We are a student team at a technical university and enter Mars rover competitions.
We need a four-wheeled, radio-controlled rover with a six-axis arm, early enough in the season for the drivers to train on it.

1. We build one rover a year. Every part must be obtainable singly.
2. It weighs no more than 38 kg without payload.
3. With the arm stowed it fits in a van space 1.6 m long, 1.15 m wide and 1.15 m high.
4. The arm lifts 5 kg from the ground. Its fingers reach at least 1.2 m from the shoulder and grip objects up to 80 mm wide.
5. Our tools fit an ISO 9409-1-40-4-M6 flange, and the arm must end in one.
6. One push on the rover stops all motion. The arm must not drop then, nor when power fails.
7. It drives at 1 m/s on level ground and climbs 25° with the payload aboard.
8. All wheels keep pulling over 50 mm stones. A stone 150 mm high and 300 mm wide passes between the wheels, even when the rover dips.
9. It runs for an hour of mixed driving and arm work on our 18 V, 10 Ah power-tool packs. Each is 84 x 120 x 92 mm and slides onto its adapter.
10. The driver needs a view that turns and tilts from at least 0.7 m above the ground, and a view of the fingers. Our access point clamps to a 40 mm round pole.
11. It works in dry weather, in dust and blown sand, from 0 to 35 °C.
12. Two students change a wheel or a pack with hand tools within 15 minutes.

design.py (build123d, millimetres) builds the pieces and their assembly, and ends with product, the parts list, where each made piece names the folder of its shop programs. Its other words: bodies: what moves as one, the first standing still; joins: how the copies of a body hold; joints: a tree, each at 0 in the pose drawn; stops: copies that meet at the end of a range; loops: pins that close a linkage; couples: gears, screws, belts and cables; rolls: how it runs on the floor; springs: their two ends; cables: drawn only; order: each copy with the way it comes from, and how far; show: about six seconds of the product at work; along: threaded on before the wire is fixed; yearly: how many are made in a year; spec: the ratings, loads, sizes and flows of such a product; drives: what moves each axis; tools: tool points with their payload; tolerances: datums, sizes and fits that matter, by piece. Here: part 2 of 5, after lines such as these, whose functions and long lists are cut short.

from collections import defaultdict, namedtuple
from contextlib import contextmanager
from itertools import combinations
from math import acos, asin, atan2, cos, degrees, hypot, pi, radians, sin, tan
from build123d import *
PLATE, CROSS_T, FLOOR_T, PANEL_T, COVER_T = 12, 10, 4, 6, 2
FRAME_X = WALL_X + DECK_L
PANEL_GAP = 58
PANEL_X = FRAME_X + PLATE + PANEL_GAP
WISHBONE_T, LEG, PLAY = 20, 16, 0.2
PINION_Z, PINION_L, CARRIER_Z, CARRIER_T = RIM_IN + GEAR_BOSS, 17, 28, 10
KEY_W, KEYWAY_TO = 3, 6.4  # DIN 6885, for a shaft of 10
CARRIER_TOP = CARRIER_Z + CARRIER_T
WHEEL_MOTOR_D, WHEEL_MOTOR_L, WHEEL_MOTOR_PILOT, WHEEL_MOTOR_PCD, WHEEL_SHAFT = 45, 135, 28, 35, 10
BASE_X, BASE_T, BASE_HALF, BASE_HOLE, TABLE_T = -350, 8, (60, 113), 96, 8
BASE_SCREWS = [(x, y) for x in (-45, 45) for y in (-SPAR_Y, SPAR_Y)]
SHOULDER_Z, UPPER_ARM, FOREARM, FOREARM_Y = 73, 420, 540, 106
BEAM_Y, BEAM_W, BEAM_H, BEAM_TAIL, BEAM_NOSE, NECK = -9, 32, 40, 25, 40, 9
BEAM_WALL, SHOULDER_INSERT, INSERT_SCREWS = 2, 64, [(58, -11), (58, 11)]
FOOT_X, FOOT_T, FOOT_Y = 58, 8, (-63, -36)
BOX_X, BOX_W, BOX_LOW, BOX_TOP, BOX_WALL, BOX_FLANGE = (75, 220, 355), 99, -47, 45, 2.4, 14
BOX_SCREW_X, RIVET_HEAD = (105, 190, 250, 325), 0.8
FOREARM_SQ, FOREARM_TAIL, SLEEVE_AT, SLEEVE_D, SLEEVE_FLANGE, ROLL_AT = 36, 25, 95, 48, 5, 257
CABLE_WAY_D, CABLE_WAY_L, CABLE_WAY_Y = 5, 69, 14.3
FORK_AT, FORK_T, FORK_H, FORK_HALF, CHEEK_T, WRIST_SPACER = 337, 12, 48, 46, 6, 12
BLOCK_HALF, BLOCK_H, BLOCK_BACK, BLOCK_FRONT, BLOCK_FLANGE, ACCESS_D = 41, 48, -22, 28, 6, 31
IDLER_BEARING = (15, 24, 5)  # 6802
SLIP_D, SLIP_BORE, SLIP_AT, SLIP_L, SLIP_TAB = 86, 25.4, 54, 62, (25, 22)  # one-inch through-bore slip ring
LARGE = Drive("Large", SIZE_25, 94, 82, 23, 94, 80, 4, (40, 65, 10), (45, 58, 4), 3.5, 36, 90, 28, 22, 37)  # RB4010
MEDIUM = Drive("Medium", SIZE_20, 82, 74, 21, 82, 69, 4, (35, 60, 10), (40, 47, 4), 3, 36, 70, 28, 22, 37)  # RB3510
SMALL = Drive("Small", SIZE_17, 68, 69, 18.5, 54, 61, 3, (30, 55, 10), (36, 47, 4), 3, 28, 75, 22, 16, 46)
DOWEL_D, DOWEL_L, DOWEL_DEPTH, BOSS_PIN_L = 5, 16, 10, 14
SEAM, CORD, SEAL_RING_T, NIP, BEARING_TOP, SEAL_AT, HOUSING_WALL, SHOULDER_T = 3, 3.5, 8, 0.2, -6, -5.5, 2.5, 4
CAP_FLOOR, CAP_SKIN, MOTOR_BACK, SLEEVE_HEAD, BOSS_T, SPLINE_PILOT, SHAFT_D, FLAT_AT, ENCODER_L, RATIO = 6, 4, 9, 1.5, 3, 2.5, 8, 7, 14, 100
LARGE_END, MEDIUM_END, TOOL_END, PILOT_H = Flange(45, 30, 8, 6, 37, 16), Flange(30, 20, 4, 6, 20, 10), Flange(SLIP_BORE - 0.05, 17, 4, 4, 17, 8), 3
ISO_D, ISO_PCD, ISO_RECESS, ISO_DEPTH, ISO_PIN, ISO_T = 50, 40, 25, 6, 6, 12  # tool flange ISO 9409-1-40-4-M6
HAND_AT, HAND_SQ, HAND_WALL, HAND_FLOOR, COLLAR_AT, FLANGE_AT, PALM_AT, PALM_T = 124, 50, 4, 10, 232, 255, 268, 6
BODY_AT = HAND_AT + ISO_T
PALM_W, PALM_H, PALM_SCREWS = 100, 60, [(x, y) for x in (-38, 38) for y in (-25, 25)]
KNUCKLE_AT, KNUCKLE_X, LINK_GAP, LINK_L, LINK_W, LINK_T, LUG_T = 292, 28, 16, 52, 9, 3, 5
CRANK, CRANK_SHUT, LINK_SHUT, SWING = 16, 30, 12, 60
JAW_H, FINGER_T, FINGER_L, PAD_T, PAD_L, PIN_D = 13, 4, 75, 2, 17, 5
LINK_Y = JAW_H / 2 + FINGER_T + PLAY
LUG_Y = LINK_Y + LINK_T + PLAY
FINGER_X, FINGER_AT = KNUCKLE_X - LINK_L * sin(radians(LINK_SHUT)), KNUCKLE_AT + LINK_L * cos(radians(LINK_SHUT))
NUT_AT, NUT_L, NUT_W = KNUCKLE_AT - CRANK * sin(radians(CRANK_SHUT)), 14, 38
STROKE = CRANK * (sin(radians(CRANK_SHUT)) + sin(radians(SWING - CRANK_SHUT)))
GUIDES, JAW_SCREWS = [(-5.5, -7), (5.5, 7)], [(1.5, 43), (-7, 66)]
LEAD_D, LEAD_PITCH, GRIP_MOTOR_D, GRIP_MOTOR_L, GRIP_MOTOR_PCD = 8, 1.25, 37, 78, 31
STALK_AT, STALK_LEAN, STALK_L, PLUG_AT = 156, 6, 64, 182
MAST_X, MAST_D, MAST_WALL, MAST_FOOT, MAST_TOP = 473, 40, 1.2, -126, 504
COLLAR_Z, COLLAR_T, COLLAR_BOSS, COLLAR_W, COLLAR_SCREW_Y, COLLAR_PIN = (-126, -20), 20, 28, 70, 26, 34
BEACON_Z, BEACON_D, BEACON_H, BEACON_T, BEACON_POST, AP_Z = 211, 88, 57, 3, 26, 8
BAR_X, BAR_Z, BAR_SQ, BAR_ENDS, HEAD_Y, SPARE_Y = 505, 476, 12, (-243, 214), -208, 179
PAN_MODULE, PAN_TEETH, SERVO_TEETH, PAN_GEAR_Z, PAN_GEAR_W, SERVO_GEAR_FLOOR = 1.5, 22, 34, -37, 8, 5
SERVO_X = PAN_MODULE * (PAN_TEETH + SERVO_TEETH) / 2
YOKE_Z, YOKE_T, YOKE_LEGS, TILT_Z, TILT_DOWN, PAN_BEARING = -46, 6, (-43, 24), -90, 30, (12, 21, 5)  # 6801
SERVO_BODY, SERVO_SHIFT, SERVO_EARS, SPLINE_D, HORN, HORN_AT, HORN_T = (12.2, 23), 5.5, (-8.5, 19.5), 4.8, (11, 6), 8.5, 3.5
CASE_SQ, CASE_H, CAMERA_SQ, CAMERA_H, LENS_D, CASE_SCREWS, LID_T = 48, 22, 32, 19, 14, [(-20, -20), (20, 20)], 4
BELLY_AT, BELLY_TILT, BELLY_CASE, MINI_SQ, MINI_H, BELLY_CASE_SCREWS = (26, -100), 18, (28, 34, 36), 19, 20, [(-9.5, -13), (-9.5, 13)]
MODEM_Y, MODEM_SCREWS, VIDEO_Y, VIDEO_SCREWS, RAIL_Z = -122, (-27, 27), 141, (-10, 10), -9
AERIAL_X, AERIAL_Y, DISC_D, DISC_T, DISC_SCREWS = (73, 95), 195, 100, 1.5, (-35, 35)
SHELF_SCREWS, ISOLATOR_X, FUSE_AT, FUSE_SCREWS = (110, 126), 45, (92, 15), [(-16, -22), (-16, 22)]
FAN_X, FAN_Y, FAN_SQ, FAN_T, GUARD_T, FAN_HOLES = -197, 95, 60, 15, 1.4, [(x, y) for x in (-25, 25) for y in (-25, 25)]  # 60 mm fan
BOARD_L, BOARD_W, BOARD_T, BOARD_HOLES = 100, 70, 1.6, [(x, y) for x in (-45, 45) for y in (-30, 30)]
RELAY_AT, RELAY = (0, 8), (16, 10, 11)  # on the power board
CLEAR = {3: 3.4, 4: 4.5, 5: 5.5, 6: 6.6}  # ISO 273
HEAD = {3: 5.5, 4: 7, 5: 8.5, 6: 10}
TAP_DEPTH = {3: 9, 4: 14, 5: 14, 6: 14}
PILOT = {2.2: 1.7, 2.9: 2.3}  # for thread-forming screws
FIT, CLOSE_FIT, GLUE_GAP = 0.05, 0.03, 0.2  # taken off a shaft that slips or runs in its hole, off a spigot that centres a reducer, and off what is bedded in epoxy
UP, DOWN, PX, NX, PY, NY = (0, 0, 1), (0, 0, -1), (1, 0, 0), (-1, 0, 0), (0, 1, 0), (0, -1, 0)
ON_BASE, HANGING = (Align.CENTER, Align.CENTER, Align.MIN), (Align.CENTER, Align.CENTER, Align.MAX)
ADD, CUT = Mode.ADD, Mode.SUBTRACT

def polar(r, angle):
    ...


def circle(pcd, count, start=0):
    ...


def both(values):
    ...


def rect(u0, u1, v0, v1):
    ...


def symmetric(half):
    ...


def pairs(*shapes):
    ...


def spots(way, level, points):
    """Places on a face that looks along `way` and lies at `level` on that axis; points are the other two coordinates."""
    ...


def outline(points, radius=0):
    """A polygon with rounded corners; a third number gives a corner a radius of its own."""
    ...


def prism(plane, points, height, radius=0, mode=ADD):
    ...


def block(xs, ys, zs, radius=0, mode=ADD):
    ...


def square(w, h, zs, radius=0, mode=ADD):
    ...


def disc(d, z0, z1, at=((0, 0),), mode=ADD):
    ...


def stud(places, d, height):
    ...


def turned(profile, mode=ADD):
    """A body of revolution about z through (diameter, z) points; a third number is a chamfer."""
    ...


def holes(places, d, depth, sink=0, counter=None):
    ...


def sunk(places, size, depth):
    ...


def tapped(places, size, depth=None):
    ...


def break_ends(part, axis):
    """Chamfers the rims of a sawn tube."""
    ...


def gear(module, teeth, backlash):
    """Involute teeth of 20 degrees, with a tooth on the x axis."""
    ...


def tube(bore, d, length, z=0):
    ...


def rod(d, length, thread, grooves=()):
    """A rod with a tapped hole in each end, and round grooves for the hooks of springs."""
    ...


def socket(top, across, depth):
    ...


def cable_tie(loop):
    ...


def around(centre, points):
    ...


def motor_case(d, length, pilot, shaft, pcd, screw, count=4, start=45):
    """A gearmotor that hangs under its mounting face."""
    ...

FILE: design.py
def make_wheel_motor_shaft():
    end = CARRIER_TOP - PINION_Z - 1
    with BuildPart() as p:
        turned([(0, -11.8), (WHEEL_SHAFT, -11.8), (WHEEL_SHAFT, end, 0.5), (0, end)])
        block((0, KEYWAY_TO - 0.2), (-KEY_W / 2, KEY_W / 2), (end - 16, end - 1))
    return p.part


# ---------------------------------------------------------------- joint drives


def bearing_at(size):
    return BEARING_TOP - size.bearing[2]


def cup_at(size):
    """The flexspline's mounting face, on the disc that clamps the bearing."""
    return bearing_at(size) - size.clamp


def spline_at(size):
    """The circular spline's mounting face, in the housing."""
    return cup_at(size) - size.reducer.reach


def spline_back(size):
    return spline_at(size) - size.reducer.flange


def wave_top(size):
    return spline_at(size) + 2


def seam_at(size):
    """Where the housing's skirt ends, and the O-ring lies between it and the cap."""
    return size.cap + SEAM - size.length


def motor_at(size):
    return spline_back(size) - MOTOR_BACK


def encoder_end(size):
    return motor_at(size) - size.motor_l - ENCODER_L


def recess(size):
    """The housing is hollow between its two rings of threads: diameter, and both ends."""
    return size.d - 2 * HOUSING_WALL, spline_at(size) + 2.5 * size.reducer.screw, bearing_at(size) - SHOULDER_T


def nose_holes(size):
    return circle(size.nose_pcd, 8, 22.5)


def mount_holes(size):
    """The four screws of the seal ring that lie along a beam and hold the drive to it."""
    return [nose_holes(size)[k] for k in (0, 3, 4, 7)]


def spline_screws(size):
    return circle(size.reducer.pcd, 12)


def boss_screws(size):
    return circle(size.reducer.boss_pcd, size.reducer.boss_count, 180 / size.reducer.boss_count)


def boss_pins(size):
    return circle(size.reducer.pin_pcd, 2)


def end_screws(end):
    return circle(end.pcd, end.count, 180 / end.count)


def end_dowels(end):
    return circle(end.dowel_pcd, 4, 360 / end.count)


DOWELS = circle(MEDIUM.nose_pcd, 2)  # they take a medium drive's torque to its link
HOUSING_TOP = -SEAL_RING_T - NIP  # short of the seal ring, which so bears on the bearing's outer ring


def housing_bores(size):
    r, seat, (hollow, back, front), low = size.reducer, size.bearing[1], recess(size), seam_at(size)
    turned([(0, low), (r.d + 1, low), (r.d, low + 0.5), (r.d, spline_at(size)), (r.pilot, spline_at(size)), (r.pilot, back), (hollow, back), (hollow, front), (seat - 5, front),
            (seat - 5, bearing_at(size)), (seat, bearing_at(size)), (seat, HOUSING_TOP - 0.5), (seat + 1, HOUSING_TOP), (0, HOUSING_TOP)], CUT)
    tapped(spots(DOWN, spline_at(size), spline_screws(size)), r.screw, back - spline_at(size))
    tapped(spots(UP, HOUSING_TOP, nose_holes(size)), size.screw, None if size is SMALL else HOUSING_TOP - front)


def housing(size):
    low = seam_at(size)
    with BuildPart() as p:
        turned([(0, low), (size.d, low, 0.5), (size.d, HOUSING_TOP, 0.5), (0, HOUSING_TOP)])
        housing_bores(size)
        if size is MEDIUM:
            holes(spots(UP, HOUSING_TOP, DOWELS), DOWEL_D, HOUSING_TOP - recess(size)[2])
    return p.part


def make_base_housing():
    return housing(LARGE)


def make_medium_housing():
    return housing(MEDIUM)


def make_small_housing():
    return housing(SMALL)


FOOT_POCKETS = (21, 14), (32, 21)  # from the middle, and depth


def make_shoulder_housing():
    r, foot, low = LARGE.d / 2, NECK + TABLE_T - SHOULDER_Z, seam_at(LARGE)
    with BuildPart() as p:
        with BuildSketch(Plane.XY.offset(low)):
            add(outline(symmetric([(FOOT_X + 6, foot), (FOOT_X + 6, foot + FOOT_T), (r, foot + FOOT_T, 6.5), (r, 0)])))
            Circle(r)
        extrude(amount=HOUSING_TOP - low)
        housing_bores(LARGE)
        for x, depth in FOOT_POCKETS:
            for pocket in pairs(rect(x, r - 3, low + 3, HOUSING_TOP - 3)):
                prism(Plane.XZ.offset(-foot - depth), pocket, depth, 4.5, CUT)
        holes(spots(PY, foot + FOOT_T, [(x, y - BEAM_Y + NECK) for x in both([FOOT_X]) for y in FOOT_Y]), CLEAR[6], FOOT_T)
    return p.part


def head_at(size):
    """The seat of the twelve screws in a nylon cap; their heads stand 1 proud."""
    return size.reducer.screw - 1 - size.length


def cap(size):
    r, low, top, back, spigot = size.reducer, -size.length, size.cap - size.length, spline_back(size), size.reducer.d - FIT
    floor = motor_at(size) + CAP_FLOOR
    with BuildPart() as p:
        turned([(size.well, low, 0.5), (size.d, low, 0.5 if size is SMALL else 1), (size.d, top, 0.5), (spigot, top), (spigot, back, 0.5), (r.cup + 2, back), (r.cup + 2, floor),
                (size.pilot, floor), (size.pilot, motor_at(size), 0.5), (size.well, motor_at(size))])
        if size is SMALL:
            holes(spots(DOWN, low, spline_screws(size)), CLEAR[r.screw], back - low)
        else:
            holes(spots(DOWN, low, spline_screws(size)), HEAD[r.screw], back - low, counter=(HEAD[r.screw] + 2.5, head_at(size) + SLEEVE_HEAD - low))
        holes(spots(DOWN, motor_at(size), circle(size.motor_pcd, 4, 45)), CLEAR[3], CAP_FLOOR)
        if size is LARGE:
            for k in range(6):
                prism(Plane.XY.offset(low + CAP_SKIN).rotated((0, 0, 60 * k)), [(21.5, -11), (29, -15), (32, 0), (29, 15), (21.5, 11)], back - low, 3.5, CUT)
    return p.part


def make_large_cap():
    return cap(LARGE)


def make_medium_cap():
    return cap(MEDIUM)


def make_small_cap():
    return cap(SMALL)


def sleeve(screw, length):
    """It takes a screw's preload through nylon, metal on metal; its flange holds the nylon."""
    with BuildPart() as p:
        turned([(CLEAR[screw], -length), (HEAD[screw] - FIT, -length, 0.2), (HEAD[screw] - FIT, -SLEEVE_HEAD), (HEAD[screw] + 2, -SLEEVE_HEAD), (HEAD[screw] + 2, 0), (CLEAR[screw], 0)])
    return p.part


def make_large_cap_sleeve():
    return sleeve(LARGE.reducer.screw, spline_back(LARGE) - head_at(LARGE))


def make_medium_cap_sleeve():
    return sleeve(MEDIUM.reducer.screw, spline_back(MEDIUM) - head_at(MEDIUM))


def make_o_ring(size):
    with BuildPart() as p:
        Torus((size.reducer.d + CORD) / 2, CORD / 2)
    return p.part


def seal_ring(size):
    (shaft, seal, wide), seat, stepped = size.seal, size.bearing[1], size.nose < size.d
    rim = [(size.d, -size.screw, 0.5), (size.nose, -size.screw)] if stepped else []
    with BuildPart() as p:
        turned([(seat, -SEAL_RING_T, 0.3), (size.d, -SEAL_RING_T, 0.5), *rim, (size.nose, 0, 0.5), (shaft + 1, 0), (shaft + 1, SEAL_AT + wide), (seal, SEAL_AT + wide), (seal, BEARING_TOP, 0.3), (seat, BEARING_TOP)])
        holes(spots(UP, 0, nose_holes(size)), CLEAR[size.screw], SEAL_RING_T, counter=None if stepped else (HEAD[size.screw] + 0.5, size.screw))
        if size is MEDIUM:
            holes(spots(UP, 0, DOWELS), DOWEL_D, SEAL_RING_T)
    return p.part


def make_large_seal_ring():
    return seal_ring(LARGE)


def make_medium_seal_ring():
    return seal_ring(MEDIUM)


def make_small_seal_ring():
    return seal_ring(SMALL)


def hub(size, end, length, hollow):
    """The output shaft: the flexspline is centred and pinned on one end and the next link on the other. A cone leads the seal's lip onto its land."""
    r, bore, land, low, tip = size.reducer, size.bearing[0], size.seal[0] - FIT, bearing_at(size) + 0.1, cup_at(size) - BOSS_T + 0.5
    shank = [(land, length, 0.5)] if end.d == size.seal[0] else [(land, -1, 0.3), (end.d, -1), (end.d, length, 0.5)]
    with BuildPart() as p:
        turned([(0, tip), (r.bore - CLOSE_FIT, tip, 0.5), (r.bore - CLOSE_FIT, low), (bore, low, 0.5), (bore, BEARING_TOP), (land - 1.5, BEARING_TOP), (land, BEARING_TOP + 2), *shank,
                (end.pilot - FIT, length), (end.pilot - FIT, length + PILOT_H, 0.5), (0, length + PILOT_H)])
        if hollow:
            holes(spots(DOWN, tip, [(0, 0)]), 12, hollow)
        tapped(spots(DOWN, low, boss_screws(size)), r.boss_screw)
        holes(spots(DOWN, low, boss_pins(size)), r.pin, DOWEL_DEPTH)
        tapped(spots(UP, length, end_screws(end)), end.screw, TAP_DEPTH[end.screw] + 2)
        holes(spots(UP, length, end_dowels(end)), DOWEL_D, DOWEL_DEPTH)
    return p.part


SHAFTS = {  # drive, output end, length, and depth of the bore that lightens it
    "Large hub": (LARGE, LARGE_END, NECK, 30),
    "Elbow shaft": (MEDIUM, MEDIUM_END, FOREARM_Y - FOREARM_SQ / 2 - BEAM_Y, 100),
    "Roll shaft": (SMALL, MEDIUM_END, FORK_AT - ROLL_AT, 0),
    "Wrist shaft": (MEDIUM, MEDIUM_END, WRIST_SPACER + CHEEK_T + FORK_HALF - BLOCK_HALF, 26),
    "Tool shaft": (MEDIUM, TOOL_END, HAND_AT - BLOCK_BACK, 130),
}


def make_large_hub():
    return hub(*SHAFTS["Large hub"])


def make_elbow_shaft():
    return hub(*SHAFTS["Elbow shaft"])


def make_roll_shaft():
    return hub(*SHAFTS["Roll shaft"])


def make_wrist_shaft():
    return hub(*SHAFTS["Wrist shaft"])


def make_tool_shaft():
    return hub(*SHAFTS["Tool shaft"])


def boss_holes(size, top, depth):
    holes(spots(UP, top, boss_screws(size)), CLEAR[size.reducer.boss_screw], depth)
    holes(spots(UP, top, boss_pins(size)), size.reducer.pin, depth)


def bearing_clamp(size):
    """The flexspline's screws draw it against the bearing's inner ring."""
    with BuildPart() as p:
        add(tube(size.reducer.bore, size.bearing[0] + 6, size.clamp, cup_at(size)))
        boss_holes(size, bearing_at(size), size.clamp)
    return p.part


def make_large_bearing_clamp():
    return bearing_clamp(LARGE)


def make_medium_bearing_clamp():
    return bearing_clamp(MEDIUM)


def make_small_bearing_clamp():
    return bearing_clamp(SMALL)


def make_circular_spline(size):
    r, face, back = size.reducer, spline_at(size), spline_back(size)
    with BuildPart() as p:
        turned([(r.cup + 0.4, back), (r.d - 2 * FIT, back), (r.d - 2 * FIT, face, 0.4), (r.pilot - CLOSE_FIT, face), (r.pilot - CLOSE_FIT, face + SPLINE_PILOT, 0.4), (r.cup + 0.4, face + SPLINE_PILOT)])
        disc(CLEAR[r.screw], back, face, spline_screws(size), CUT)
    return p.part


def make_flexspline(size):
    r, top, rim = size.reducer, cup_at(size), spline_back(size) + 0.5
    with BuildPart() as p:
        turned([(r.bore, top - BOSS_T), (r.cup - 1.6, top - BOSS_T), (r.cup - 1.6, rim), (r.cup, rim), (r.cup, top - BOSS_T + 1), (r.boss, top - BOSS_T + 1), (r.boss, top), (r.bore, top)])
        boss_holes(size, top, BOSS_T)
    return p.part


def make_wave_generator(size):
    """The solid kind, bored to suit the motor: it stops at the end of the shaft's flat."""
    low, back, top, d = motor_at(size) + FLAT_AT, spline_back(size) + 1, wave_top(size), size.reducer.cup - 1.8
    with BuildPart() as p:
        turned([(0, low), (14, low), (14, back), (d, back), (d, top), (0, top)])
        with BuildSketch(Plane.XY.offset(low)):
            Circle(SHAFT_D / 2)
            add(outline(rect(SHAFT_D / 2 - 1, SHAFT_D, -SHAFT_D, SHAFT_D)), mode=CUT)
        extrude(amount=top - low, mode=CUT)
    return p.part


def make_lip_seal(size):
    """Drawn free: the lip and the rubber rim are squeezed when it is fitted."""
    shaft, seat, wide = size.seal
    with BuildPart() as p:
        turned([(shaft + 2, 0), (seat + 0.3, 0, 0.3), (seat + 0.3, wide, 0.3), (shaft + 2, wide), (shaft - 0.9, wide / 2 + 0.8), (shaft - 0.9, wide / 2)])
    return p.part


def make_arm_motor(size):
    return motor_case(size.motor_d, size.motor_l, size.pilot, SHAFT_D, size.motor_pcd, 3)


def motor_shaft_end(size):
    return wave_top(size) - 0.5 - motor_at(size)


def make_arm_motor_shaft(size):
    end, d = motor_shaft_end(size), SHAFT_D - CLOSE_FIT
    with BuildPart() as p:
        turned([(0, -11.8), (d, -11.8), (d, end, 0.5), (0, end)])
        block((d / 2 - 1, SHAFT_D), (-SHAFT_D, SHAFT_D), (FLAT_AT, end), mode=CUT)
        tapped(spots(UP, end, [(0, 0)]), 4, 11)
    return p.part


def make_encoder(size):
    with BuildPart() as p:
        turned([(0, -ENCODER_L), (size.motor_d - 1.5, -ENCODER_L, 1.5), (size.motor_d - 1.5, 0), (0, 0)])
    return p.part


HOOD_SCREW_Z, HOOD_LUG = ENCODER_L + 12, 31


def motor_hood(length):
    """A cup over a motor's can and encoder, held by a set screw; z = 0 is the end of the encoder."""
    can, wall = MEDIUM.motor_d - 1.5, 2
    with BuildPart() as p:
        turned([(0, -5), (54, -5, 2), (54, length - 5), (54 - 2 * wall, length - 5), (54 - 2 * wall, wall - 5), (0, wall - 5)])
        for x in both([HOOD_LUG - 4]):
            block((x - 4, x + 4), (-5, 5), (-5, length - 5), 2)
        for angle, half in ((0, 4), (120, 1.2), (240, 1.2)):
            prism(Plane.XY.offset(-3).rotated((0, 0, angle)), rect(can / 2 + PLAY, 26, -half, half), ENCODER_L + 22)
        holes(spots(PX, HOOD_LUG, [(0, HOOD_SCREW_Z)]), 4.4, 15, counter=(5, 6))
        holes(spots(NY, -27, [(0, 8)]), 12, 5)
    return p.part


def make_wrist_hood():
    return motor_hood(44)


def make_base_hood():
    return motor_hood(4 - LARGE.length - encoder_end(LARGE))


# ---------------------------------------------------------------- arm links

FOOT_SCREWS = [(x, y) for x in both([FOOT_X]) for y in FOOT_Y]
BOX_SCREWS = [(x, BEAM_W / 2) for x in BOX_SCREW_X]
BOX_CENTRE = ((BOX_X[1] + BOX_X[2]) / 2, -BOX_W / 2)
STACK_AT = (BOX_CENTRE[0], BOX_WALL + 1.6 + BOARD_W / 2 - BOX_W)
LID_SCREWS = around(BOX_CENTRE, [(x, y) for x in both([62]) for y in both([44])])
SLEEVE_SCREWS = [(x, y) for x in both([10]) for y in both([10])]
CHEEK_SCREWS, CHEEK_DOWELS = ([(y, FORK_AT + FORK_T / 2 - FOREARM) for y in ys] for ys in ((-10, 0, 10), (-19, 19)))
BOARD_Z = BOX_LOW + 9
PLUG_WAY, ROLL_PLUG_Z = 13, (60, 88)  # the roll motor's plug passes through to the forearm's pocket


def hub_seat(way, level, end, depth, dowels=DOWEL_DEPTH, pilot=PILOT_H + 0.5):
    """A recess for a shaft's pilot in the face that looks along `way`, and the holes for its screws and pins."""
    holes(spots(way, level, [(0, 0)]), end.pilot, pilot)
    holes(spots(way, level, end_screws(end)), CLEAR[end.screw], depth)
    holes(spots(way, level, end_dowels(end)), DOWEL_D, dowels)


def make_base_plate():
    x, y = BASE_HALF
    with BuildPart() as p:
        block((-x, x), (-y, y), (0, BASE_T), 6)
        disc(LARGE_END.d + 2, 0, BASE_T, mode=CUT)
        for s in (-1, 1):
            block((-36, 36), sorted((s * 52, s * 103)), (0, BASE_T), 8, CUT)
        sunk(spots(UP, BASE_T, nose_holes(LARGE)), 4, BASE_T)
        sunk(spots(UP, BASE_T, BASE_SCREWS), 5, BASE_T)
    return p.part


def make_turntable():
    with BuildPart() as p:
        prism(Plane.XY, symmetric([(FOOT_X + 6, FOOT_Y[0] - 10), (FOOT_X + 6, -22), (22, 28)]), TABLE_T, 6)
        hub_seat(DOWN, 0, LARGE_END, TABLE_T)
        tapped(spots(DOWN, 0, FOOT_SCREWS), 6, TABLE_T)
        block((-44, 44), (FOOT_Y[0] + 1, FOOT_Y[1] + 3), (0, TABLE_T), 8, CUT)  # under the housing
    return p.part


def beam_section(xs, inset, radius=0, mode=ADD):
    prism(Plane.YZ.offset(xs[0]), rect(inset, BEAM_W - inset, inset - BEAM_H / 2, BEAM_H / 2 - inset), xs[1] - xs[0], radius, mode)


def elbow_holes():
    holes(spots(NY, 0, [(UPPER_ARM, 0)]), MEDIUM_END.d + 1, BEAM_W)
    holes(spots(NY, 0, around((UPPER_ARM, 0), mount_holes(MEDIUM))), CLEAR[4], BEAM_W)


def make_upper_arm():
    """A closed tube, which the base's torque twists when it stands upright; a solid insert is bonded into each end."""
    ends = (-BEAM_TAIL, UPPER_ARM + BEAM_NOSE)
    with BuildPart() as p:
        beam_section(ends, 0, 1)
        beam_section(ends, BEAM_WALL, mode=CUT)
        break_ends(p, Axis.X)
        hub_seat(NY, 0, LARGE_END, BEAM_W)
        elbow_holes()
        holes(spots(NY, 0, around((UPPER_ARM, 0), DOWELS)), DOWEL_D, BEAM_WALL)
        holes(spots(NY, 0, INSERT_SCREWS), CLEAR[4], BEAM_WALL)
        holes(spots(UP, BEAM_H / 2, BOX_SCREWS), 6, BEAM_WALL)
    return p.part


def make_shoulder_insert():
    with BuildPart() as p:
        beam_section((-BEAM_TAIL, SHOULDER_INSERT), BEAM_WALL + GLUE_GAP / 2)
        hub_seat(NY, 0, LARGE_END, BEAM_W, BEAM_W, BEAM_W)
        prism(Plane.XZ.offset(-BEAM_W), rect(22, 53, -15, 15), BEAM_W, 4.5, CUT)
        tapped(spots(NY, 0, INSERT_SCREWS), 4, BEAM_W)
    return p.part


def make_elbow_insert():
    with BuildPart() as p:
        beam_section((UPPER_ARM - BEAM_NOSE, UPPER_ARM + BEAM_NOSE), BEAM_WALL + GLUE_GAP / 2)
        prism(Plane.XZ.offset(-BEAM_W), around((UPPER_ARM, 0), rect(-27, 27, -15.6, 15.6)), BEAM_W, 6.5, CUT)
        elbow_holes()
        holes(spots(NY, 0, around((UPPER_ARM, 0), DOWELS)), DOWEL_D, BEAM_W)
    return p.part


def box_half(x0, x1, top, floor):
    """Half of the yellow housing, with the flange that lies on the beam."""
    w = BOX_WALL
    block((x0, x1), (-BOX_W, 0), (BOX_LOW, top), 2)
    block((x0, x1), (-3, BEAM_W), (BEAM_H / 2, BEAM_H / 2 + BOX_FLANGE))
    screws = [q for q in BOX_SCREWS if x0 < q[0] < x1]
    block((screws[0][0] + 8, screws[1][0] - 8), (1, BEAM_W - w), (BEAM_H / 2, BEAM_H / 2 + BOX_FLANGE - w), 1, CUT)
    block((x0 + w, x1 - w), (w - BOX_W, -w), (floor, top), 1, CUT)
    holes(spots(UP, BEAM_H / 2 + BOX_FLANGE, screws), CLEAR[4], BOX_FLANGE, counter=(8, 4))
    holes(spots(DOWN, BEAM_H / 2, screws), 9.6, RIVET_HEAD)  # it bears on the heads of the rivet nuts


def make_arm_tray():
    w = BOX_WALL
    with BuildPart() as p:
        box_half(*BOX_X[:2], BOX_TOP, 0)
        block((BOX_X[0] + w, BOX_X[1] - w), (w - BOX_W, -w), (BOX_LOW, -w), 1, CUT)
    return p.part


def make_driver_box():
    with BuildPart() as p:
        box_half(*BOX_X[1:], BOX_TOP - COVER_T, BOX_LOW + BOX_WALL)
        for x, y in LID_SCREWS:
            block((x - 4.5, x + 4.5), (y - 4.5, y + 4.5), (BOX_LOW + 1, BOX_TOP - COVER_T), 1)
        holes(spots(UP, BOX_TOP - COVER_T, LID_SCREWS), PILOT[2.9], 10)
        disc(9, BOX_LOW + 1, BOARD_Z, around(STACK_AT, BOARD_HOLES))
        holes(spots(UP, BOARD_Z, around(STACK_AT, BOARD_HOLES)), 4, 7)
        prism(Plane.XZ, rect(STACK_AT[0] - 46, STACK_AT[0] + 46, BOX_LOW - 9, -BEAM_H / 2), 23, 4, CUT)  # the cables' way out
    return p.part


def make_upper_arm_tie():
    h = BEAM_H / 2
    return cable_tie(outline([(0, -h), (BEAM_W, -h), (BEAM_W + 10.4, -10, 5), (BEAM_W + 10.4, 10, 5), (BEAM_W, h), (0, h)]))


def make_elbow_tie():
    h = BEAM_H / 2
    return cable_tie(outline([(0, h), (0, -h), (1, -h - 10.4, 5), (25, -h - 10.4, 5), (BEAM_W + 1, -h - 4, 2), (BEAM_W, -h), (BEAM_W, h)]))


def make_forearm_tie():
    r = SMALL.d / 2
    with BuildSketch() as loop:
        Circle(r)
        add(outline([(0, 0), polar(r, -15), (*polar(r + 12, 20), 5), (*polar(r + 12, 45), 5), polar(r, 85)]))
    return cable_tie(loop.sketch)


def make_box_lid():
    with BuildPart() as p:
        square(BOX_X[2] - BOX_X[1], BOX_W, (0, COVER_T), 2)
        disc(CLEAR[3], 0, COVER_T, around((-BOX_CENTRE[0], -BOX_CENTRE[1]), LID_SCREWS), CUT)
    return p.part


def make_forearm():
    h = FOREARM_SQ / 2
    with BuildPart() as p:
        prism(Plane.YZ.offset(-h), rect(-h, h, -FOREARM_TAIL, SLEEVE_AT), FOREARM_SQ, 1)
        prism(Plane.YZ.offset(4 - h), rect(4 - h, h - 4, 24, SLEEVE_AT - 20), FOREARM_SQ - 4, 6.5, CUT)
        hub_seat(PX, h, MEDIUM_END, FOREARM_SQ)
        holes(spots(NX, -h, [(0, 0)]), MEDIUM_END.d + 1, 6)
        prism(Plane.XZ.offset(-h), [(-5, -FOREARM_TAIL), (5, -FOREARM_TAIL), (5, -14, 4.5), (-5, -14, 4.5)], 18, mode=CUT)
        holes(spots(DOWN, -FOREARM_TAIL, [(0, CABLE_WAY_Y)]), CABLE_WAY_D, CABLE_WAY_L)
        with Locations((0, CABLE_WAY_Y, CABLE_WAY_L - FOREARM_TAIL)):
            Cone(CABLE_WAY_D / 2, 0, 0.3 * CABLE_WAY_D, align=ON_BASE, mode=CUT)
        holes(spots(UP, SLEEVE_AT, [(0, 0)]), PLUG_WAY, 27)
        tapped(spots(UP, SLEEVE_AT, SLEEVE_SCREWS), 5)
    return p.part


def make_roll_plug():
    with BuildPart() as p:
        disc(PLUG_WAY - 2 * GLUE_GAP, *ROLL_PLUG_Z)
    return p.part


def make_roll_sleeve():
    end, bore = ROLL_AT - SMALL.length, SLEEVE_D - 4
    with BuildPart() as p:
        turned([(0, SLEEVE_AT), (SLEEVE_D - 6, SLEEVE_AT), (SLEEVE_D, SLEEVE_AT + 8), (SLEEVE_D, end - SLEEVE_FLANGE), (SMALL.d, end - SLEEVE_FLANGE, 0.5), (SMALL.d, end, 0.5),
                (bore, end, 0.5), (bore, SLEEVE_AT + 10), (0, SLEEVE_AT + 10)])
        holes(spots(DOWN, SLEEVE_AT, SLEEVE_SCREWS), CLEAR[5], 10)
        holes(spots(UP, end, spline_screws(SMALL)), CLEAR[3], SLEEVE_FLANGE)
        holes(spots(DOWN, SLEEVE_AT, [(0, 0)]), PLUG_WAY, 10)
    return p.part


def make_fork_base():
    with BuildPart() as p:
        square(2 * FORK_HALF, FORK_H, (0, FORK_T))
        hub_seat(DOWN, 0, MEDIUM_END, FORK_T, FORK_T)
        for way in (PX, NX):
            tapped(spots(way, way[0] * FORK_HALF, [(y, FORK_T / 2) for y, _ in CHEEK_SCREWS]), 4)
            holes(spots(way, way[0] * FORK_HALF, [(y, FORK_T / 2) for y, _ in CHEEK_DOWELS]), DOWEL_D, DOWEL_DEPTH + 2)
    return p.part


def cheek(eye, inside):
    """A side of the fork, round the wrist axis x; `inside` is the x of its pocket."""
    with BuildSketch(Plane.YZ) as sketch:
        add(outline(rect(-FORK_H / 2, FORK_H / 2, FORK_AT - FOREARM, 0)))
        Circle(eye / 2)
        fillet([v for v in sketch.vertices() if abs(abs(v.X) - FORK_H / 2) < 0.01 and v.Y > -eye], 10)
    extrude(sketch.sketch, CHEEK_T, dir=PX)
    prism(Plane.YZ.offset(inside), rect(6 - FORK_H / 2, FORK_H / 2 - 6, FORK_AT + FORK_T + 8 - FOREARM, -MEDIUM.d / 2 - 6), CHEEK_T / 2, 6.5, CUT)
    holes(spots(NX, 0, CHEEK_SCREWS), CLEAR[4], CHEEK_T)
    holes(spots(NX, 0, CHEEK_DOWELS), DOWEL_D, CHEEK_T)  # they keep the two wrist bearings in line, and take the pitch moment


WRIST_MOUNT, WRIST_DOWELS = ([(y, x) for x, y in points] for points in (mount_holes(MEDIUM), DOWELS))


def make_drive_cheek():
    with BuildPart() as p:
        cheek(MEDIUM.d, 0)
        holes(spots(PX, CHEEK_T, [(0, 0)]), MEDIUM_END.d + 1, CHEEK_T)
        sunk(spots(NX, 0, WRIST_MOUNT), 4, CHEEK_T)
        holes(spots(NX, 0, WRIST_DOWELS), DOWEL_D, CHEEK_T)
    return p.part


IDLER_SEAT = IDLER_BEARING[1] - 0.01  # K7


def make_idler_cheek():
    _, seat, width = IDLER_BEARING
    with BuildPart() as p:
        cheek(MEDIUM.d - 18, CHEEK_T / 2)
        holes(spots(PX, CHEEK_T, [(0, 0)]), seat - 3, CHEEK_T, counter=(IDLER_SEAT, width))
    return p.part


def make_wrist_spacer():
    bore, d = MEDIUM.nose_pcd - 9, MEDIUM.nose_pcd + 9
    with BuildPart() as p:
        turned([(bore, 0, 0.5), (d, 0, 0.5), (d, WRIST_SPACER, 0.5), (bore, WRIST_SPACER, 0.5)])
        holes(spots(UP, WRIST_SPACER, mount_holes(MEDIUM)), CLEAR[4], WRIST_SPACER)
        holes(spots(UP, WRIST_SPACER, DOWELS), DOWEL_D, WRIST_SPACER)
    return p.part

def make_wrist_block():
    with BuildPart() as p:
        square(2 * BLOCK_HALF, BLOCK_H, (BLOCK_BACK, BLOCK_FRONT), 5)
        with BuildSketch(Plane.XY.offset(BLOCK_BACK)) as flange:
            RectangleRounded(2 * BLOCK_HALF, BLOCK_H, 5)
            Circle(MEDIUM.d / 2 - 2)
            fillet([v for v in flange.vertices() if abs(hypot(v.X, v.Y) - MEDIUM.d / 2 + 2) < 0.01], 6.5)
        extrude(amount=BLOCK_FLANGE)
        disc(BLOCK_H - 8, BLOCK_BACK, BLOCK_FRONT, mode=CUT)
        holes(spots(NX, -BLOCK_HALF, [(0, 0)]), ACCESS_D, 2 * BLOCK_HALF - 16)
        hub_seat(PX, BLOCK_HALF, MEDIUM_END, 16)
        holes(spots(DOWN, BLOCK_BACK, WRIST_MOUNT), CLEAR[4], BLOCK_FLANGE)
        holes(spots(DOWN, BLOCK_BACK, WRIST_DOWELS), DOWEL_D, BLOCK_FLANGE)
        tapped(spots(PY, BLOCK_H / 2, [SLIP_TAB]), 4, 10)
    return p.part


def make_idler_plug():
    stub, _, width = IDLER_BEARING
    gap = FORK_HALF - BLOCK_HALF
    with BuildPart() as p:
        turned([(0, -10), (ACCESS_D + 0.04, -10, 1), (ACCESS_D + 0.04, 0), (ACCESS_D + 5, 0), (ACCESS_D + 5, gap - 2), (stub + 2.5, gap - 2), (stub + 2.5, gap), (stub, gap), (stub, gap + width, 0.5), (0, gap + width)])
    return p.part


def make_slip_ring_stator():
    x, z = SLIP_TAB
    with BuildPart() as p:
        turned([(44.2, SLIP_AT), (SLIP_D, SLIP_AT, 1.5), (SLIP_D, SLIP_AT + SLIP_L, 1.5), (44.2, SLIP_AT + SLIP_L)])
        block((x - 6, x + 6), (BLOCK_H / 2, BLOCK_H / 2 + 2), (z - 6, SLIP_AT))
        holes(spots(PY, BLOCK_H / 2 + 2, [SLIP_TAB]), CLEAR[4], 2)
    return p.part


def make_slip_ring_rotor():
    with BuildPart() as p:
        turned([(SLIP_BORE, SLIP_AT), (44, SLIP_AT), (44, HAND_AT - 0.5), (SLIP_BORE, HAND_AT - 0.5)])
        tapped(spots(PX, 22, [(0, HAND_AT - 4.5)]), 4, 12)
    return p.part


# ---------------------------------------------------------------- gripper

KNUCKLES = [(x, KNUCKLE_AT) for x in both([KNUCKLE_X, KNUCKLE_X + LINK_GAP])]
STALK_SCREWS = [(x, STALK_AT - 14) for x in both([5])]
ISO_SCREWS, ISO_PIN_AT = circle(ISO_PCD, 4, 45), [(ISO_PCD / 2, 0)]
CRANK_PIN = polar(CRANK, 180 + CRANK_SHUT - LINK_SHUT)
PALM_TOP = PALM_AT + PALM_T


def make_tool_flange():
    with BuildPart() as p:
        turned([(0, HAND_AT), (ISO_D, HAND_AT, 0.5), (ISO_D, BODY_AT, 0.5), (ISO_RECESS, BODY_AT, 0.5), (ISO_RECESS, BODY_AT - ISO_DEPTH), (0, BODY_AT - ISO_DEPTH)])
        hub_seat(DOWN, HAND_AT, TOOL_END, ISO_T - ISO_DEPTH, ISO_T - ISO_DEPTH, ISO_T - ISO_DEPTH)
        tapped(spots(UP, BODY_AT, ISO_SCREWS), 6, ISO_T)
        holes(spots(UP, BODY_AT, ISO_PIN_AT), ISO_PIN, ISO_DEPTH + 2)
    return p.part


def make_hand_sleeve():
    return sleeve(6, HAND_FLOOR + SLEEVE_HEAD)


def make_hand_body():
    inside = HAND_SQ - 2 * HAND_WALL
    with BuildPart() as p:
        square(HAND_SQ, HAND_SQ, (BODY_AT, COLLAR_AT), 3)
        disc(ISO_RECESS - 0.3, BODY_AT - 1.5, BODY_AT)
        square(HAND_SQ + 10, HAND_SQ + 8, (COLLAR_AT, FLANGE_AT), 4)
        square(PALM_W - 6, PALM_H + 8, (FLANGE_AT, PALM_AT), 4)
        square(inside, inside, (BODY_AT + HAND_FLOOR, PALM_AT), 3, CUT)
        square(HAND_SQ + 2, HAND_SQ, (COLLAR_AT + HAND_WALL, PALM_AT), 3, CUT)
        square(PALM_W - 14, 36, (FLANGE_AT + HAND_WALL, PALM_AT), 3, CUT)
        holes(spots(DOWN, BODY_AT, ISO_SCREWS), HEAD[6] + 0.3, HAND_FLOOR)
        holes(spots(DOWN, BODY_AT, ISO_PIN_AT), ISO_PIN + 0.2, HAND_FLOOR - 2)
        holes(spots(UP, PALM_AT, PALM_SCREWS), CLEAR[4], PALM_AT - FLANGE_AT)
        holes(spots(PY, HAND_SQ / 2, STALK_SCREWS), PILOT[2.9], HAND_WALL + 6)
        holes(spots(PX, HAND_SQ / 2, [(0, PLUG_AT)]), 12, HAND_WALL)
    return p.part


def make_hand_plug():
    with BuildPart() as p:
        turned([(6, -HAND_WALL - 1.5), (12, -HAND_WALL - 1.5), (13.6, -HAND_WALL), (12.6, -HAND_WALL), (12.6, 0), (22, 0), (22, 16, 2), (6, 16)])
    return p.part


def make_palm():
    with BuildPart() as p:
        square(PALM_W, PALM_H, (PALM_AT, PALM_TOP), 3)
        for x in both([KNUCKLE_X + LINK_GAP / 2]):
            for y in both([LUG_Y + LUG_T / 2]):
                block((x - 14, x + 14), (y - LUG_T / 2, y + LUG_T / 2), (PALM_TOP, KNUCKLE_AT + 10))
        holes(spots(PY, LUG_Y + LUG_T, KNUCKLES) + spots(NY, -LUG_Y - LUG_T, KNUCKLES), CLEAR[3], LUG_T)
        holes(spots(UP, PALM_TOP, [(0, 0)]), 12, PALM_T)
        holes(spots(UP, PALM_TOP, PALM_SCREWS), CLEAR[4], PALM_T)
        sunk(spots(UP, PALM_TOP, circle(GRIP_MOTOR_PCD, 2)), 3, PALM_T)
        tapped(spots(UP, PALM_TOP, GUIDES), 3, PALM_T)
    return p.part


def make_grip_motor():
    return motor_case(GRIP_MOTOR_D, GRIP_MOTOR_L, 12, LEAD_D, GRIP_MOTOR_PCD, 3, 2, 0)


def make_lead_screw():
    with BuildPart() as p:
        turned([(0, -11.8), (LEAD_D, -11.8), (LEAD_D, 42, 0.6), (0, 42)])
    return p.part


GUIDE_L = NUT_AT + NUT_L / 2 + STROKE - PALM_TOP


def make_guide_screw():
    with BuildPart() as p:
        turned([(0, -5), (3, -5), (3, 0), (4 - FIT, 0), (4 - FIT, GUIDE_L), (7, GUIDE_L), (7, GUIDE_L + 3, 0.3), (0, GUIDE_L + 3)])
        socket(GUIDE_L + 3, 2, 2)
    return p.part


def make_grip_nut():
    high, slot, half = JAW_H / 2 + FINGER_T, KNUCKLE_X - CRANK - PIN_D / 2 - 0.5, PIN_D / 2 + FIT
    with BuildPart() as p:
        square(NUT_W, 2 * high, (-NUT_L / 2, NUT_L / 2))
        for s in (-1, 1):
            prism(Plane.XZ.offset(-high), [(s * slot, -half, 2.5), (s * NUT_W, -half), (s * NUT_W, half), (s * slot, half, 2.5)], 2 * high, mode=CUT)
        holes(spots(UP, NUT_L / 2, [(0, 0)]), LEAD_D, NUT_L)
        holes(spots(UP, NUT_L / 2, GUIDES), 4, NUT_L)
    return p.part


def link(ends):
    """A flat link with its knuckle at the origin and an arm to each end."""
    with BuildPart() as p:
        with BuildSketch():
            for x, y in ends:
                with Locations((x / 2, y / 2)):
                    SlotCenterToCenter(hypot(x, y), LINK_W, rotation=degrees(atan2(y, x)))
        extrude(amount=LINK_T)
        disc(PIN_D, 0, LINK_T, mode=CUT)
        disc(CLEAR[3], 0, LINK_T, ends, CUT)
    return p.part


def make_finger_link():
    return link([(0, LINK_L)])


def make_finger_crank():
    return link([(0, LINK_L), CRANK_PIN])


def make_knuckle_pin():
    return rod(PIN_D - FIT, 2 * LUG_Y, 3)


def make_finger_pin():
    return rod(PIN_D - FIT, 2 * LINK_Y, 3)


def make_finger_plate():
    with BuildPart() as p:
        prism(Plane.XY, [(-5, -5), (LINK_GAP + 5, -5), (LINK_GAP + 5, 5), (-2, FINGER_L), (-14, FINGER_L), (-14, 58), (-5, 42)], FINGER_T, 2)
        prism(Plane.XY, [(0, 8), (14, 8), (0, 42)], FINGER_T, 2.2, CUT)
        disc(PIN_D, 0, FINGER_T, [(0, 0), (LINK_GAP, 0)], CUT)
        disc(CLEAR[3], 0, FINGER_T, JAW_SCREWS, CUT)
    return p.part


def make_jaw():
    face = PAD_T - FINGER_X
    with BuildPart() as p:
        prism(Plane.XY, [(-4, 36), (10, 36), (-2.5, FINGER_L - PAD_L), (-2.5, FINGER_L), (face, FINGER_L), (face, FINGER_L - PAD_L)], JAW_H)
        tapped(spots(UP, JAW_H, JAW_SCREWS), 3, JAW_H)
    return p.part


def make_jaw_pad():
    with BuildPart() as p:
        square(PAD_L, JAW_H, (0, PAD_T), 1)
    return p.part


def case_lid_holes(plane, thickness):
    """The holes of a plate that closes a camera case, which stands on this plane."""
    holes([Location(plane) * Pos(*q) for q in CASE_SCREWS], CLEAR[3], thickness)
    holes([Location(plane)], 7, thickness)


STALK_PLANE = Plane(Pos(0, HAND_SQ / 2, STALK_AT) * Rot(STALK_LEAN, 0, 0) * Pos(0, STALK_L, 0))


def make_camera_stalk():
    with BuildPart() as p:
        prism(STALK_PLANE.offset(-LID_T), symmetric([(14, 1 - STALK_L, 0), (14, -29), (32, -29), (32, 29)]), LID_T, 4)
        block((-14, 14), (HAND_SQ / 2, HAND_SQ / 2 + 5), (BODY_AT, STALK_AT + 6))
        case_lid_holes(STALK_PLANE, LID_T)
        holes(spots(PY, HAND_SQ / 2 + 5, STALK_SCREWS), CLEAR[3], 5)
    return p.part


# ---------------------------------------------------------------- mast and cameras

BAR_HOLE = BAR_SQ + 0.4
HEAD_BOLT_Y = 26
CRADLE_X = (YOKE_LEGS[0] + YOKE_T + 0.5, YOKE_LEGS[1] + YOKE_T - HORN_AT - 0.3)
CRADLE_MID, CRADLE_BACK = sum(CRADLE_X) / 2, -12
BEACON_POSTS = circle(2 * BEACON_POST, 2, 90)


def make_mast_collar():
    with BuildPart() as p:
        block((FRAME_X + PLATE - MAST_X, PANEL_X - MAST_X), (-COLLAR_W / 2, COLLAR_W / 2), (0, COLLAR_T), 2)
        disc(MAST_D + 9, COLLAR_T, COLLAR_T + COLLAR_BOSS)
        disc(MAST_D + 0.3, 0, COLLAR_T + COLLAR_BOSS, mode=CUT)
        holes(spots(PX, PANEL_X - MAST_X, [(y, COLLAR_T / 2) for y in both([COLLAR_SCREW_Y])]), CLEAR[4], PANEL_GAP)
        holes(spots(PY, MAST_D, [(0, COLLAR_PIN)]), CLEAR[4], 2 * MAST_D)
    return p.part


def make_mast():
    with BuildPart() as p:
        turned([(MAST_D - 2 * MAST_WALL, MAST_FOOT), (MAST_D, MAST_FOOT), (MAST_D, MAST_TOP), (MAST_D - 2 * MAST_WALL, MAST_TOP)])
        holes(spots(PY, MAST_D / 2, [(0, z + COLLAR_PIN) for z in COLLAR_Z]), CLEAR[4], MAST_D)
        holes(spots(PX, MAST_D / 2, [(0, BAR_Z)]), CLEAR[5], MAST_D)
        holes(spots(PX, MAST_D / 2, [(0, BEACON_Z + 36)]), PILOT[2.9], 4)
        holes(spots(PX, MAST_D / 2, [(0, z) for z in (BAR_Z - 70, BAR_Z - 95)]), 6, MAST_D)
    return p.part


def make_crossbar():
    with BuildPart() as p:
        prism(Plane.XZ.offset(-BAR_ENDS[1]), rect(-BAR_SQ / 2, BAR_SQ / 2, -BAR_SQ / 2, BAR_SQ / 2), BAR_ENDS[1] - BAR_ENDS[0])
        prism(Plane.XZ.offset(-BAR_ENDS[1]), rect(1.5 - BAR_SQ / 2, BAR_SQ / 2 - 1.5, 1.5 - BAR_SQ / 2, BAR_SQ / 2 - 1.5), BAR_ENDS[1] - BAR_ENDS[0], mode=CUT)
        break_ends(p, Axis.Y)
        holes(spots(PX, BAR_SQ / 2, [(0, 0)]), CLEAR[5], BAR_SQ)
        holes(spots(UP, BAR_SQ / 2, [(0, HEAD_Y + HEAD_BOLT_Y), (0, SPARE_Y)]), CLEAR[4], BAR_SQ)
    return p.part


def bar_way(length):
    block((-BAR_HOLE / 2, BAR_HOLE / 2), (-length / 2, length / 2), (-BAR_HOLE / 2, BAR_HOLE / 2), mode=CUT)


def make_bar_clamp():
    with BuildPart() as p:
        square(22, 90, (-12, 12), 2)
        block((-22, -8), (-21, 21), (-12, 18), 2)
        disc(MAST_D, -12, 18, [(MAST_X - BAR_X, 0)], CUT)
        bar_way(90)
        holes(spots(PX, 11, [(0, 0)]), CLEAR[5], 30)
    return p.part


def make_spare_clamp():
    with BuildPart() as p:
        square(24, 40, (-12, 12), 2)
        block((-26, -8), (-9, 9), (-12, 4), 3)
        block((-12, 12), (10, 20), (10, 18), 2)
        bar_way(40)
        holes(spots(UP, 12, [(0, 0)]), CLEAR[4], 24)
    return p.part


def make_bar_connector():
    with BuildPart() as p:
        turned([(0, 0), (15, 0), (15, 8), (18, 8), (18, 30), (21, 30), (21, 56), (18, 56), (18, 80), (14, 80), (14, 92), (0, 92)])
        block((-11, 11), (-11, -8), (0, 92), mode=CUT)
    return p.part


def make_pan_head():
    with BuildPart() as p:
        square(46, 74, (-20, 12), 5)
        disc(26, PAN_GEAR_Z + PAN_GEAR_W, -20)
        extrude(Pos(0, 0, PAN_GEAR_Z) * gear(PAN_MODULE, PAN_TEETH, 0.25), PAN_GEAR_W)
        disc(PAN_BEARING[0] + 2.5, YOKE_Z + PAN_BEARING[2], PAN_GEAR_Z)
        disc(PAN_BEARING[0] - GLUE_GAP, YOKE_Z, YOKE_Z + PAN_BEARING[2])
        holes(spots(DOWN, YOKE_Z, [(0, 0)]), 6, 13)
        bar_way(74)
        holes(spots(UP, 12, [(0, HEAD_BOLT_Y)]), CLEAR[4], 32)
    return p.part


PAN_SERVO = Pos(SERVO_X, 0, YOKE_Z)
TILT_SERVO = Location(Plane((YOKE_LEGS[1] + YOKE_T, 0, TILT_Z), x_dir=UP, z_dir=NX))


def make_camera_yoke():
    _, seat, width = PAN_BEARING
    with BuildPart() as p:
        block((YOKE_LEGS[0], SERVO_X + 16), (-16, 25), (YOKE_Z, YOKE_Z + YOKE_T), 3)
        for x, wide in zip(YOKE_LEGS, (12, 25)):
            prism(Plane.YZ.offset(x), [(-13, YOKE_Z), (-13, TILT_Z - 12, 8), (wide, TILT_Z - 12, 8), (wide, YOKE_Z)], YOKE_T)
        holes(spots(DOWN, YOKE_Z, [(0, 0)]), seat - 3, YOKE_T, counter=(seat + GLUE_GAP, width))
        holes(spots(NX, YOKE_LEGS[0], [(0, TILT_Z)]), 4 + GLUE_GAP, YOKE_T)
        for servo in (PAN_SERVO, TILT_SERVO):
            w, l = (v / 2 + 0.2 for v in SERVO_BODY)
            prism(Plane(servo), rect(-w, w, SERVO_SHIFT - l, SERVO_SHIFT + l), YOKE_T, mode=CUT)
            holes([servo * Pos(0, y, YOKE_T) for y in SERVO_EARS], PILOT[2.2], YOKE_T)
    return p.part


def make_servo():
    w, l = (v / 2 for v in SERVO_BODY)
    with BuildPart() as p:
        block((-w, w), (SERVO_SHIFT - l, SERVO_SHIFT + l), (-19.5, 4.5), 1)
        block((-w, w), (SERVO_EARS[0] - 2.3, SERVO_EARS[1] + 2.3), (-2, 0))
        disc(11.6, 4.5, HORN_AT - 0.3)
        disc(2.4, -2, 0, [(0, y) for y in SERVO_EARS], CUT)
        disc(SPLINE_D + 0.1, 0, HORN_AT, mode=CUT)
    return p.part


def make_servo_horn():
    with BuildPart() as p:
        disc(SPLINE_D, 0.2, HORN_AT)
        square(*HORN, (HORN_AT, HORN_AT + HORN_T), 2)
        holes(spots(UP, HORN_AT + HORN_T, [(0, 0)]), PILOT[2.2], 6)
    return p.part


def horn_pocket(plane, depth):
    w, h = ((v + GLUE_GAP) / 2 for v in HORN)
    prism(plane, rect(-w, w, -h, h), depth, 2, CUT)


def make_servo_gear():
    with BuildPart() as p:
        extrude(gear(PAN_MODULE, SERVO_TEETH, 0.25), PAN_GEAR_W)
        horn_pocket(Plane.XY, YOKE_Z + HORN_AT + HORN_T - PAN_GEAR_Z)
        holes(spots(UP, PAN_GEAR_W, [(0, 0)]), 2.4, PAN_GEAR_W, counter=(5, PAN_GEAR_W - SERVO_GEAR_FLOOR))
    return p.part


def make_camera_cradle():
    h = CASE_SQ / 2
    with BuildPart() as p:
        block(CRADLE_X, (-h, h), (CRADLE_BACK - LID_T, CRADLE_BACK))
        for x in (CRADLE_X[0], CRADLE_X[1] - 4.5):
            prism(Plane.YZ.offset(x), [(-14, CRADLE_BACK), (14, CRADLE_BACK), (8, 8, 5), (-8, 8, 5)], 4.5)
        case_lid_holes(Plane((CRADLE_MID, 0, CRADLE_BACK)), LID_T)
        holes(spots(NX, CRADLE_X[0], [(0, 0)]), 4.5, 4.5)
        horn_pocket(Plane.YZ.offset(CRADLE_X[1] - 4.5), 4.5)
    return p.part


def make_camera_case():
    with BuildPart() as p:
        square(CASE_SQ, CASE_SQ, (0, CASE_H), 4)
        turned([(0, CASE_H), (24, CASE_H), (21, CASE_H + 8), (0, CASE_H + 8)])
        square(CAMERA_SQ + 0.4, CAMERA_SQ + 0.4, (0, CAMERA_H), mode=CUT)
        disc(LENS_D + 0.6, 0, CASE_H + 8, mode=CUT)
        holes(spots(DOWN, 0, CASE_SCREWS), PILOT[2.9], 11)
    return p.part


def make_camera():
    with BuildPart() as p:
        square(CAMERA_SQ, CAMERA_SQ, (0, CAMERA_H), 2)
        turned([(0, CAMERA_H), (LENS_D, CAMERA_H), (LENS_D, CASE_H + 15, 1), (LENS_D - 4, CASE_H + 15), (0, CASE_H + 13)])
    return p.part


BELLY_PLANE = Plane(Pos(BELLY_AT[0], 0, BELLY_AT[1]) * Rot(0, -90 - BELLY_TILT, 0))


def make_belly_bracket():
    """It hangs from the rear panel and carries a camera that looks forward under the chassis."""
    h, w, _ = (v / 2 for v in BELLY_CASE)
    knee, back_ = (BELLY_PLANE.from_local_coords((h + 4, 0, z)) for z in (0, -LID_T))
    with BuildPart() as p:
        prism(BELLY_PLANE.offset(-LID_T), rect(-h, h + 14, -w, w), LID_T, 4)
        prism(Plane.XZ.offset(-11), [(0, 7), (0, -12), (knee.X, knee.Z), (back_.X, back_.Z), (LID_T + 3, -18), (LID_T, -11), (LID_T, 7)], 22)
        holes([Location(BELLY_PLANE) * Pos(*q) for q in BELLY_CASE_SCREWS], CLEAR[3], LID_T)
        holes(spots(PX, LID_T, [(0, 0)]), CLEAR[3], LID_T)
    return p.part


def make_belly_case():
    h, w, length = BELLY_CASE
    with BuildPart() as p:
        square(h, w, (0, length), 3)
        stud(spots(PY, w / 2, [(0, 12)]), 22, 8)
        square(MINI_SQ + 0.4, MINI_SQ + 0.4, (0, MINI_H), mode=CUT)
        disc(LENS_D + 0.6, 0, length, mode=CUT)
        holes(spots(PX, h / 2, [(0, MINI_H / 2)]), 6, h / 2)
        holes(spots(DOWN, 0, BELLY_CASE_SCREWS), PILOT[2.9], 11)
    return p.part


def make_mini_camera():
    with BuildPart() as p:
        square(MINI_SQ, MINI_SQ, (0, MINI_H), 1)
        turned([(0, MINI_H), (LENS_D, MINI_H), (LENS_D, BELLY_CASE[2], 1), (LENS_D - 4, BELLY_CASE[2]), (0, BELLY_CASE[2] - 2)])
    return p.part


def make_beacon_base():
    top = BEACON_H - BEACON_T
    with BuildPart() as p:
        disc(BEACON_D, 0, BEACON_T)
        disc(BEACON_D - 8.4, BEACON_T, BEACON_T + 2)
        disc(MAST_D + 6, 0, top)
        disc(9, 0, top, BEACON_POSTS)
        disc(MAST_D + 0.4, 0, top, mode=CUT)
        holes(spots(UP, top, BEACON_POSTS), PILOT[2.9], 10)
        holes(spots(PX, MAST_D / 2 + 3, [(0, 36)]), CLEAR[3], 4)
        disc(6, 0, BEACON_T + 2, [(-BEACON_POST - 2, 0)], CUT)
    return p.part


def make_beacon_lid():
    with BuildPart() as p:
        turned([(MAST_D + 0.4, 0), (BEACON_D, 0), (BEACON_D, BEACON_T), (MAST_D + 0.4, BEACON_T)])
        disc(CLEAR[3], 0, BEACON_T, BEACON_POSTS, CUT)
    return p.part


def make_beacon_diffuser():
    return tube(BEACON_D - 8, BEACON_D - 4, BEACON_H - 2 * BEACON_T)


def make_beacon_lamp():
    return tube(66, 74, 20)


def make_access_point():
    """The radio stands in front of the mast, whose axis is z."""
    with BuildPart() as p:
        block((-56, -26), (-45, 45), (0, 175), 9)
        block((-27, -12), (-16, 16), (98, 130))
        disc(MAST_D + 2, 98, 130, mode=CUT)
        for y in both([21]):
            foot = Pos(-45, y, 172) * Rot(0, -17, 0)
            stud([foot], 11, 22)
            stud([foot], 4, 108 if y > 0 else 70)
    return p.part


def make_pole_clamp():
    with BuildPart() as p:
        turned([(MAST_D, 108), (MAST_D + 2, 108), (MAST_D + 2, 120), (MAST_D, 120)])
        block((MAST_D / 2 + 0.5, MAST_D / 2 + 8), (-4, 18), (109, 119), 2)
    return p.part


# ---------------------------------------------------------------- equipment


def make_stop_button():
    with BuildPart() as p:
        turned([(0, -34), (22, -34), (22, 0), (30, 0), (30, 4), (0, 4)])
    return p.part


def make_stop_knob():  # drawn released, and without its stroke
    with BuildPart() as p:
        turned([(0, 4), (36, 4, 1), (36, 29), (38, 30), (38, 40, 3), (0, 40)])
    return p.part


def make_isolator():
    with BuildPart() as p:
        square(46, 44, (-44, 0), 5)
        disc(22, 0, PLATE + 7)
        block((-3, 3), (-10, 10), (PLATE + 7, PLATE + 20))
    return p.part


def make_modem():
    with BuildPart() as p:
        prism(Plane.YZ.offset(-38), rect(-38, 38, -79, 38), 38, 12)
        for d, z0, z1 in ((11, 36, 58), (16, 58, 179), (10, 179, 241), (12, 241, 253)):
            disc(d, z0, z1, [(-28, 0)])
        tapped(spots(PX, 0, [(y, 0) for y in MODEM_SCREWS]), 3, 8)
    return p.part


def make_video_transmitter():
    with BuildPart() as p:
        block((0, 16), (-16, 16), (-22, 24), 2)
        disc(8, 24, 40, [(9, 0)])
        disc(4, 40, 96, [(9, 0)])
        disc(35, 96, 110, [(9, 0)])
        fillet(p.edges().group_by(Axis.Z)[-1], 6)
        tapped(spots(NX, 0, [(y, 0) for y in VIDEO_SCREWS]), 3, 8)
    return p.part


def make_ground_plane():
    with BuildPart() as p:
        disc(DISC_D, 0, DISC_T)
        disc(CLEAR[3], 0, DISC_T, [(x, 0) for x in DISC_SCREWS], CUT)
    return p.part


def make_satellite_aerial():
    with BuildPart() as p:
        disc(56, 0, 17)
        fillet(p.edges().group_by(Axis.Z)[-1], 5)
    return p.part


def make_camera_shelf():
    with BuildPart() as p:
        block((-22, 62), (-32, 32), (0, 6), 5)
        holes(spots(UP, 6, [(x - SHELF_SCREWS[1], 0) for x in SHELF_SCREWS]), CLEAR[3], 6, counter=(6.5, 3.2))
        sunk(spots(DOWN, 0, [(42, y) for y in both([8])]), 3, 6)
    return p.part


def make_front_camera():
    with BuildPart() as p:
        block((-16, 14), (-13, 13), (0, 14), 3)
        stud(spots(PX, -20, [(0, 24)]), 34, 42)
        stud(spots(PX, 22, [(0, 24)]), 31, 14)
        holes(spots(PX, 36, [(0, 24)]), 20, 3)
        tapped(spots(DOWN, 0, [(8, y) for y in both([8])]), 3, 7)
    return p.part


def make_front_lens():
    with BuildPart() as p:
        stud(spots(PX, 33, [(0, 24)]), 19.8, 2.5)
    return p.part


FUSES = [(4, y) for y in (-36, -12, 12, 36)]


def make_fuse_block():
    with BuildPart() as p:
        square(46, 104, (0, 9), 3)
        for x, y in FUSES:
            block((x - 9.5, x + 9.5), (y - 2.5, y + 2.5), (4, 9), mode=CUT)
        disc(CLEAR[3], 0, 9, FUSE_SCREWS, CUT)
    return p.part


def make_blade_fuse():  # ISO 8820-3, type C
    with BuildPart() as p:
        square(19, 5, (4, 21))
    return p.part


def make_fan():  # frame and impeller are drawn as one
    with BuildPart() as p:
        square(FAN_SQ, FAN_SQ, (-FAN_T, 0), 4)
        disc(FAN_SQ - 3, -FAN_T, 0, mode=CUT)
        disc(25, -FAN_T, -2)
        with Locations((0, 0, -8)), PolarLocations(19, 7):
            Box(16, 13, 1, rotation=(35, 0, 0))
        with Locations((0, 0, 1 - FAN_T)), PolarLocations(0, 2, 45, 180):
            Box(FAN_SQ + 4, 3, 2)
        disc(CLEAR[4], -FAN_T, 0, FAN_HOLES, CUT)
    return p.part


def make_fan_guard():
    with BuildPart() as p:
        with BuildSketch():
            for r in (27, 20, 13, 6):
                Circle(r + 0.8)
                Circle(r - 0.8, mode=CUT)
            for angle in (45, -45):
                Rectangle(66, 1.6, rotation=angle)
            with Locations(*FAN_HOLES):
                Circle(4)
                Circle(CLEAR[4] / 2, mode=CUT)
        extrude(amount=GUARD_T)
    return p.part


def bare_board():
    square(BOARD_L, BOARD_W, (0, BOARD_T))
    disc(3.2, 0, BOARD_T, BOARD_HOLES, CUT)


def make_driver_board():
    with BuildPart() as p:
        bare_board()
    return p.part


def make_power_board():
    with BuildPart() as p:
        bare_board()
    return p.part


def make_stop_relay():
    with BuildPart() as p:
        square(*RELAY[:2], (0, RELAY[2]))
    return p.part
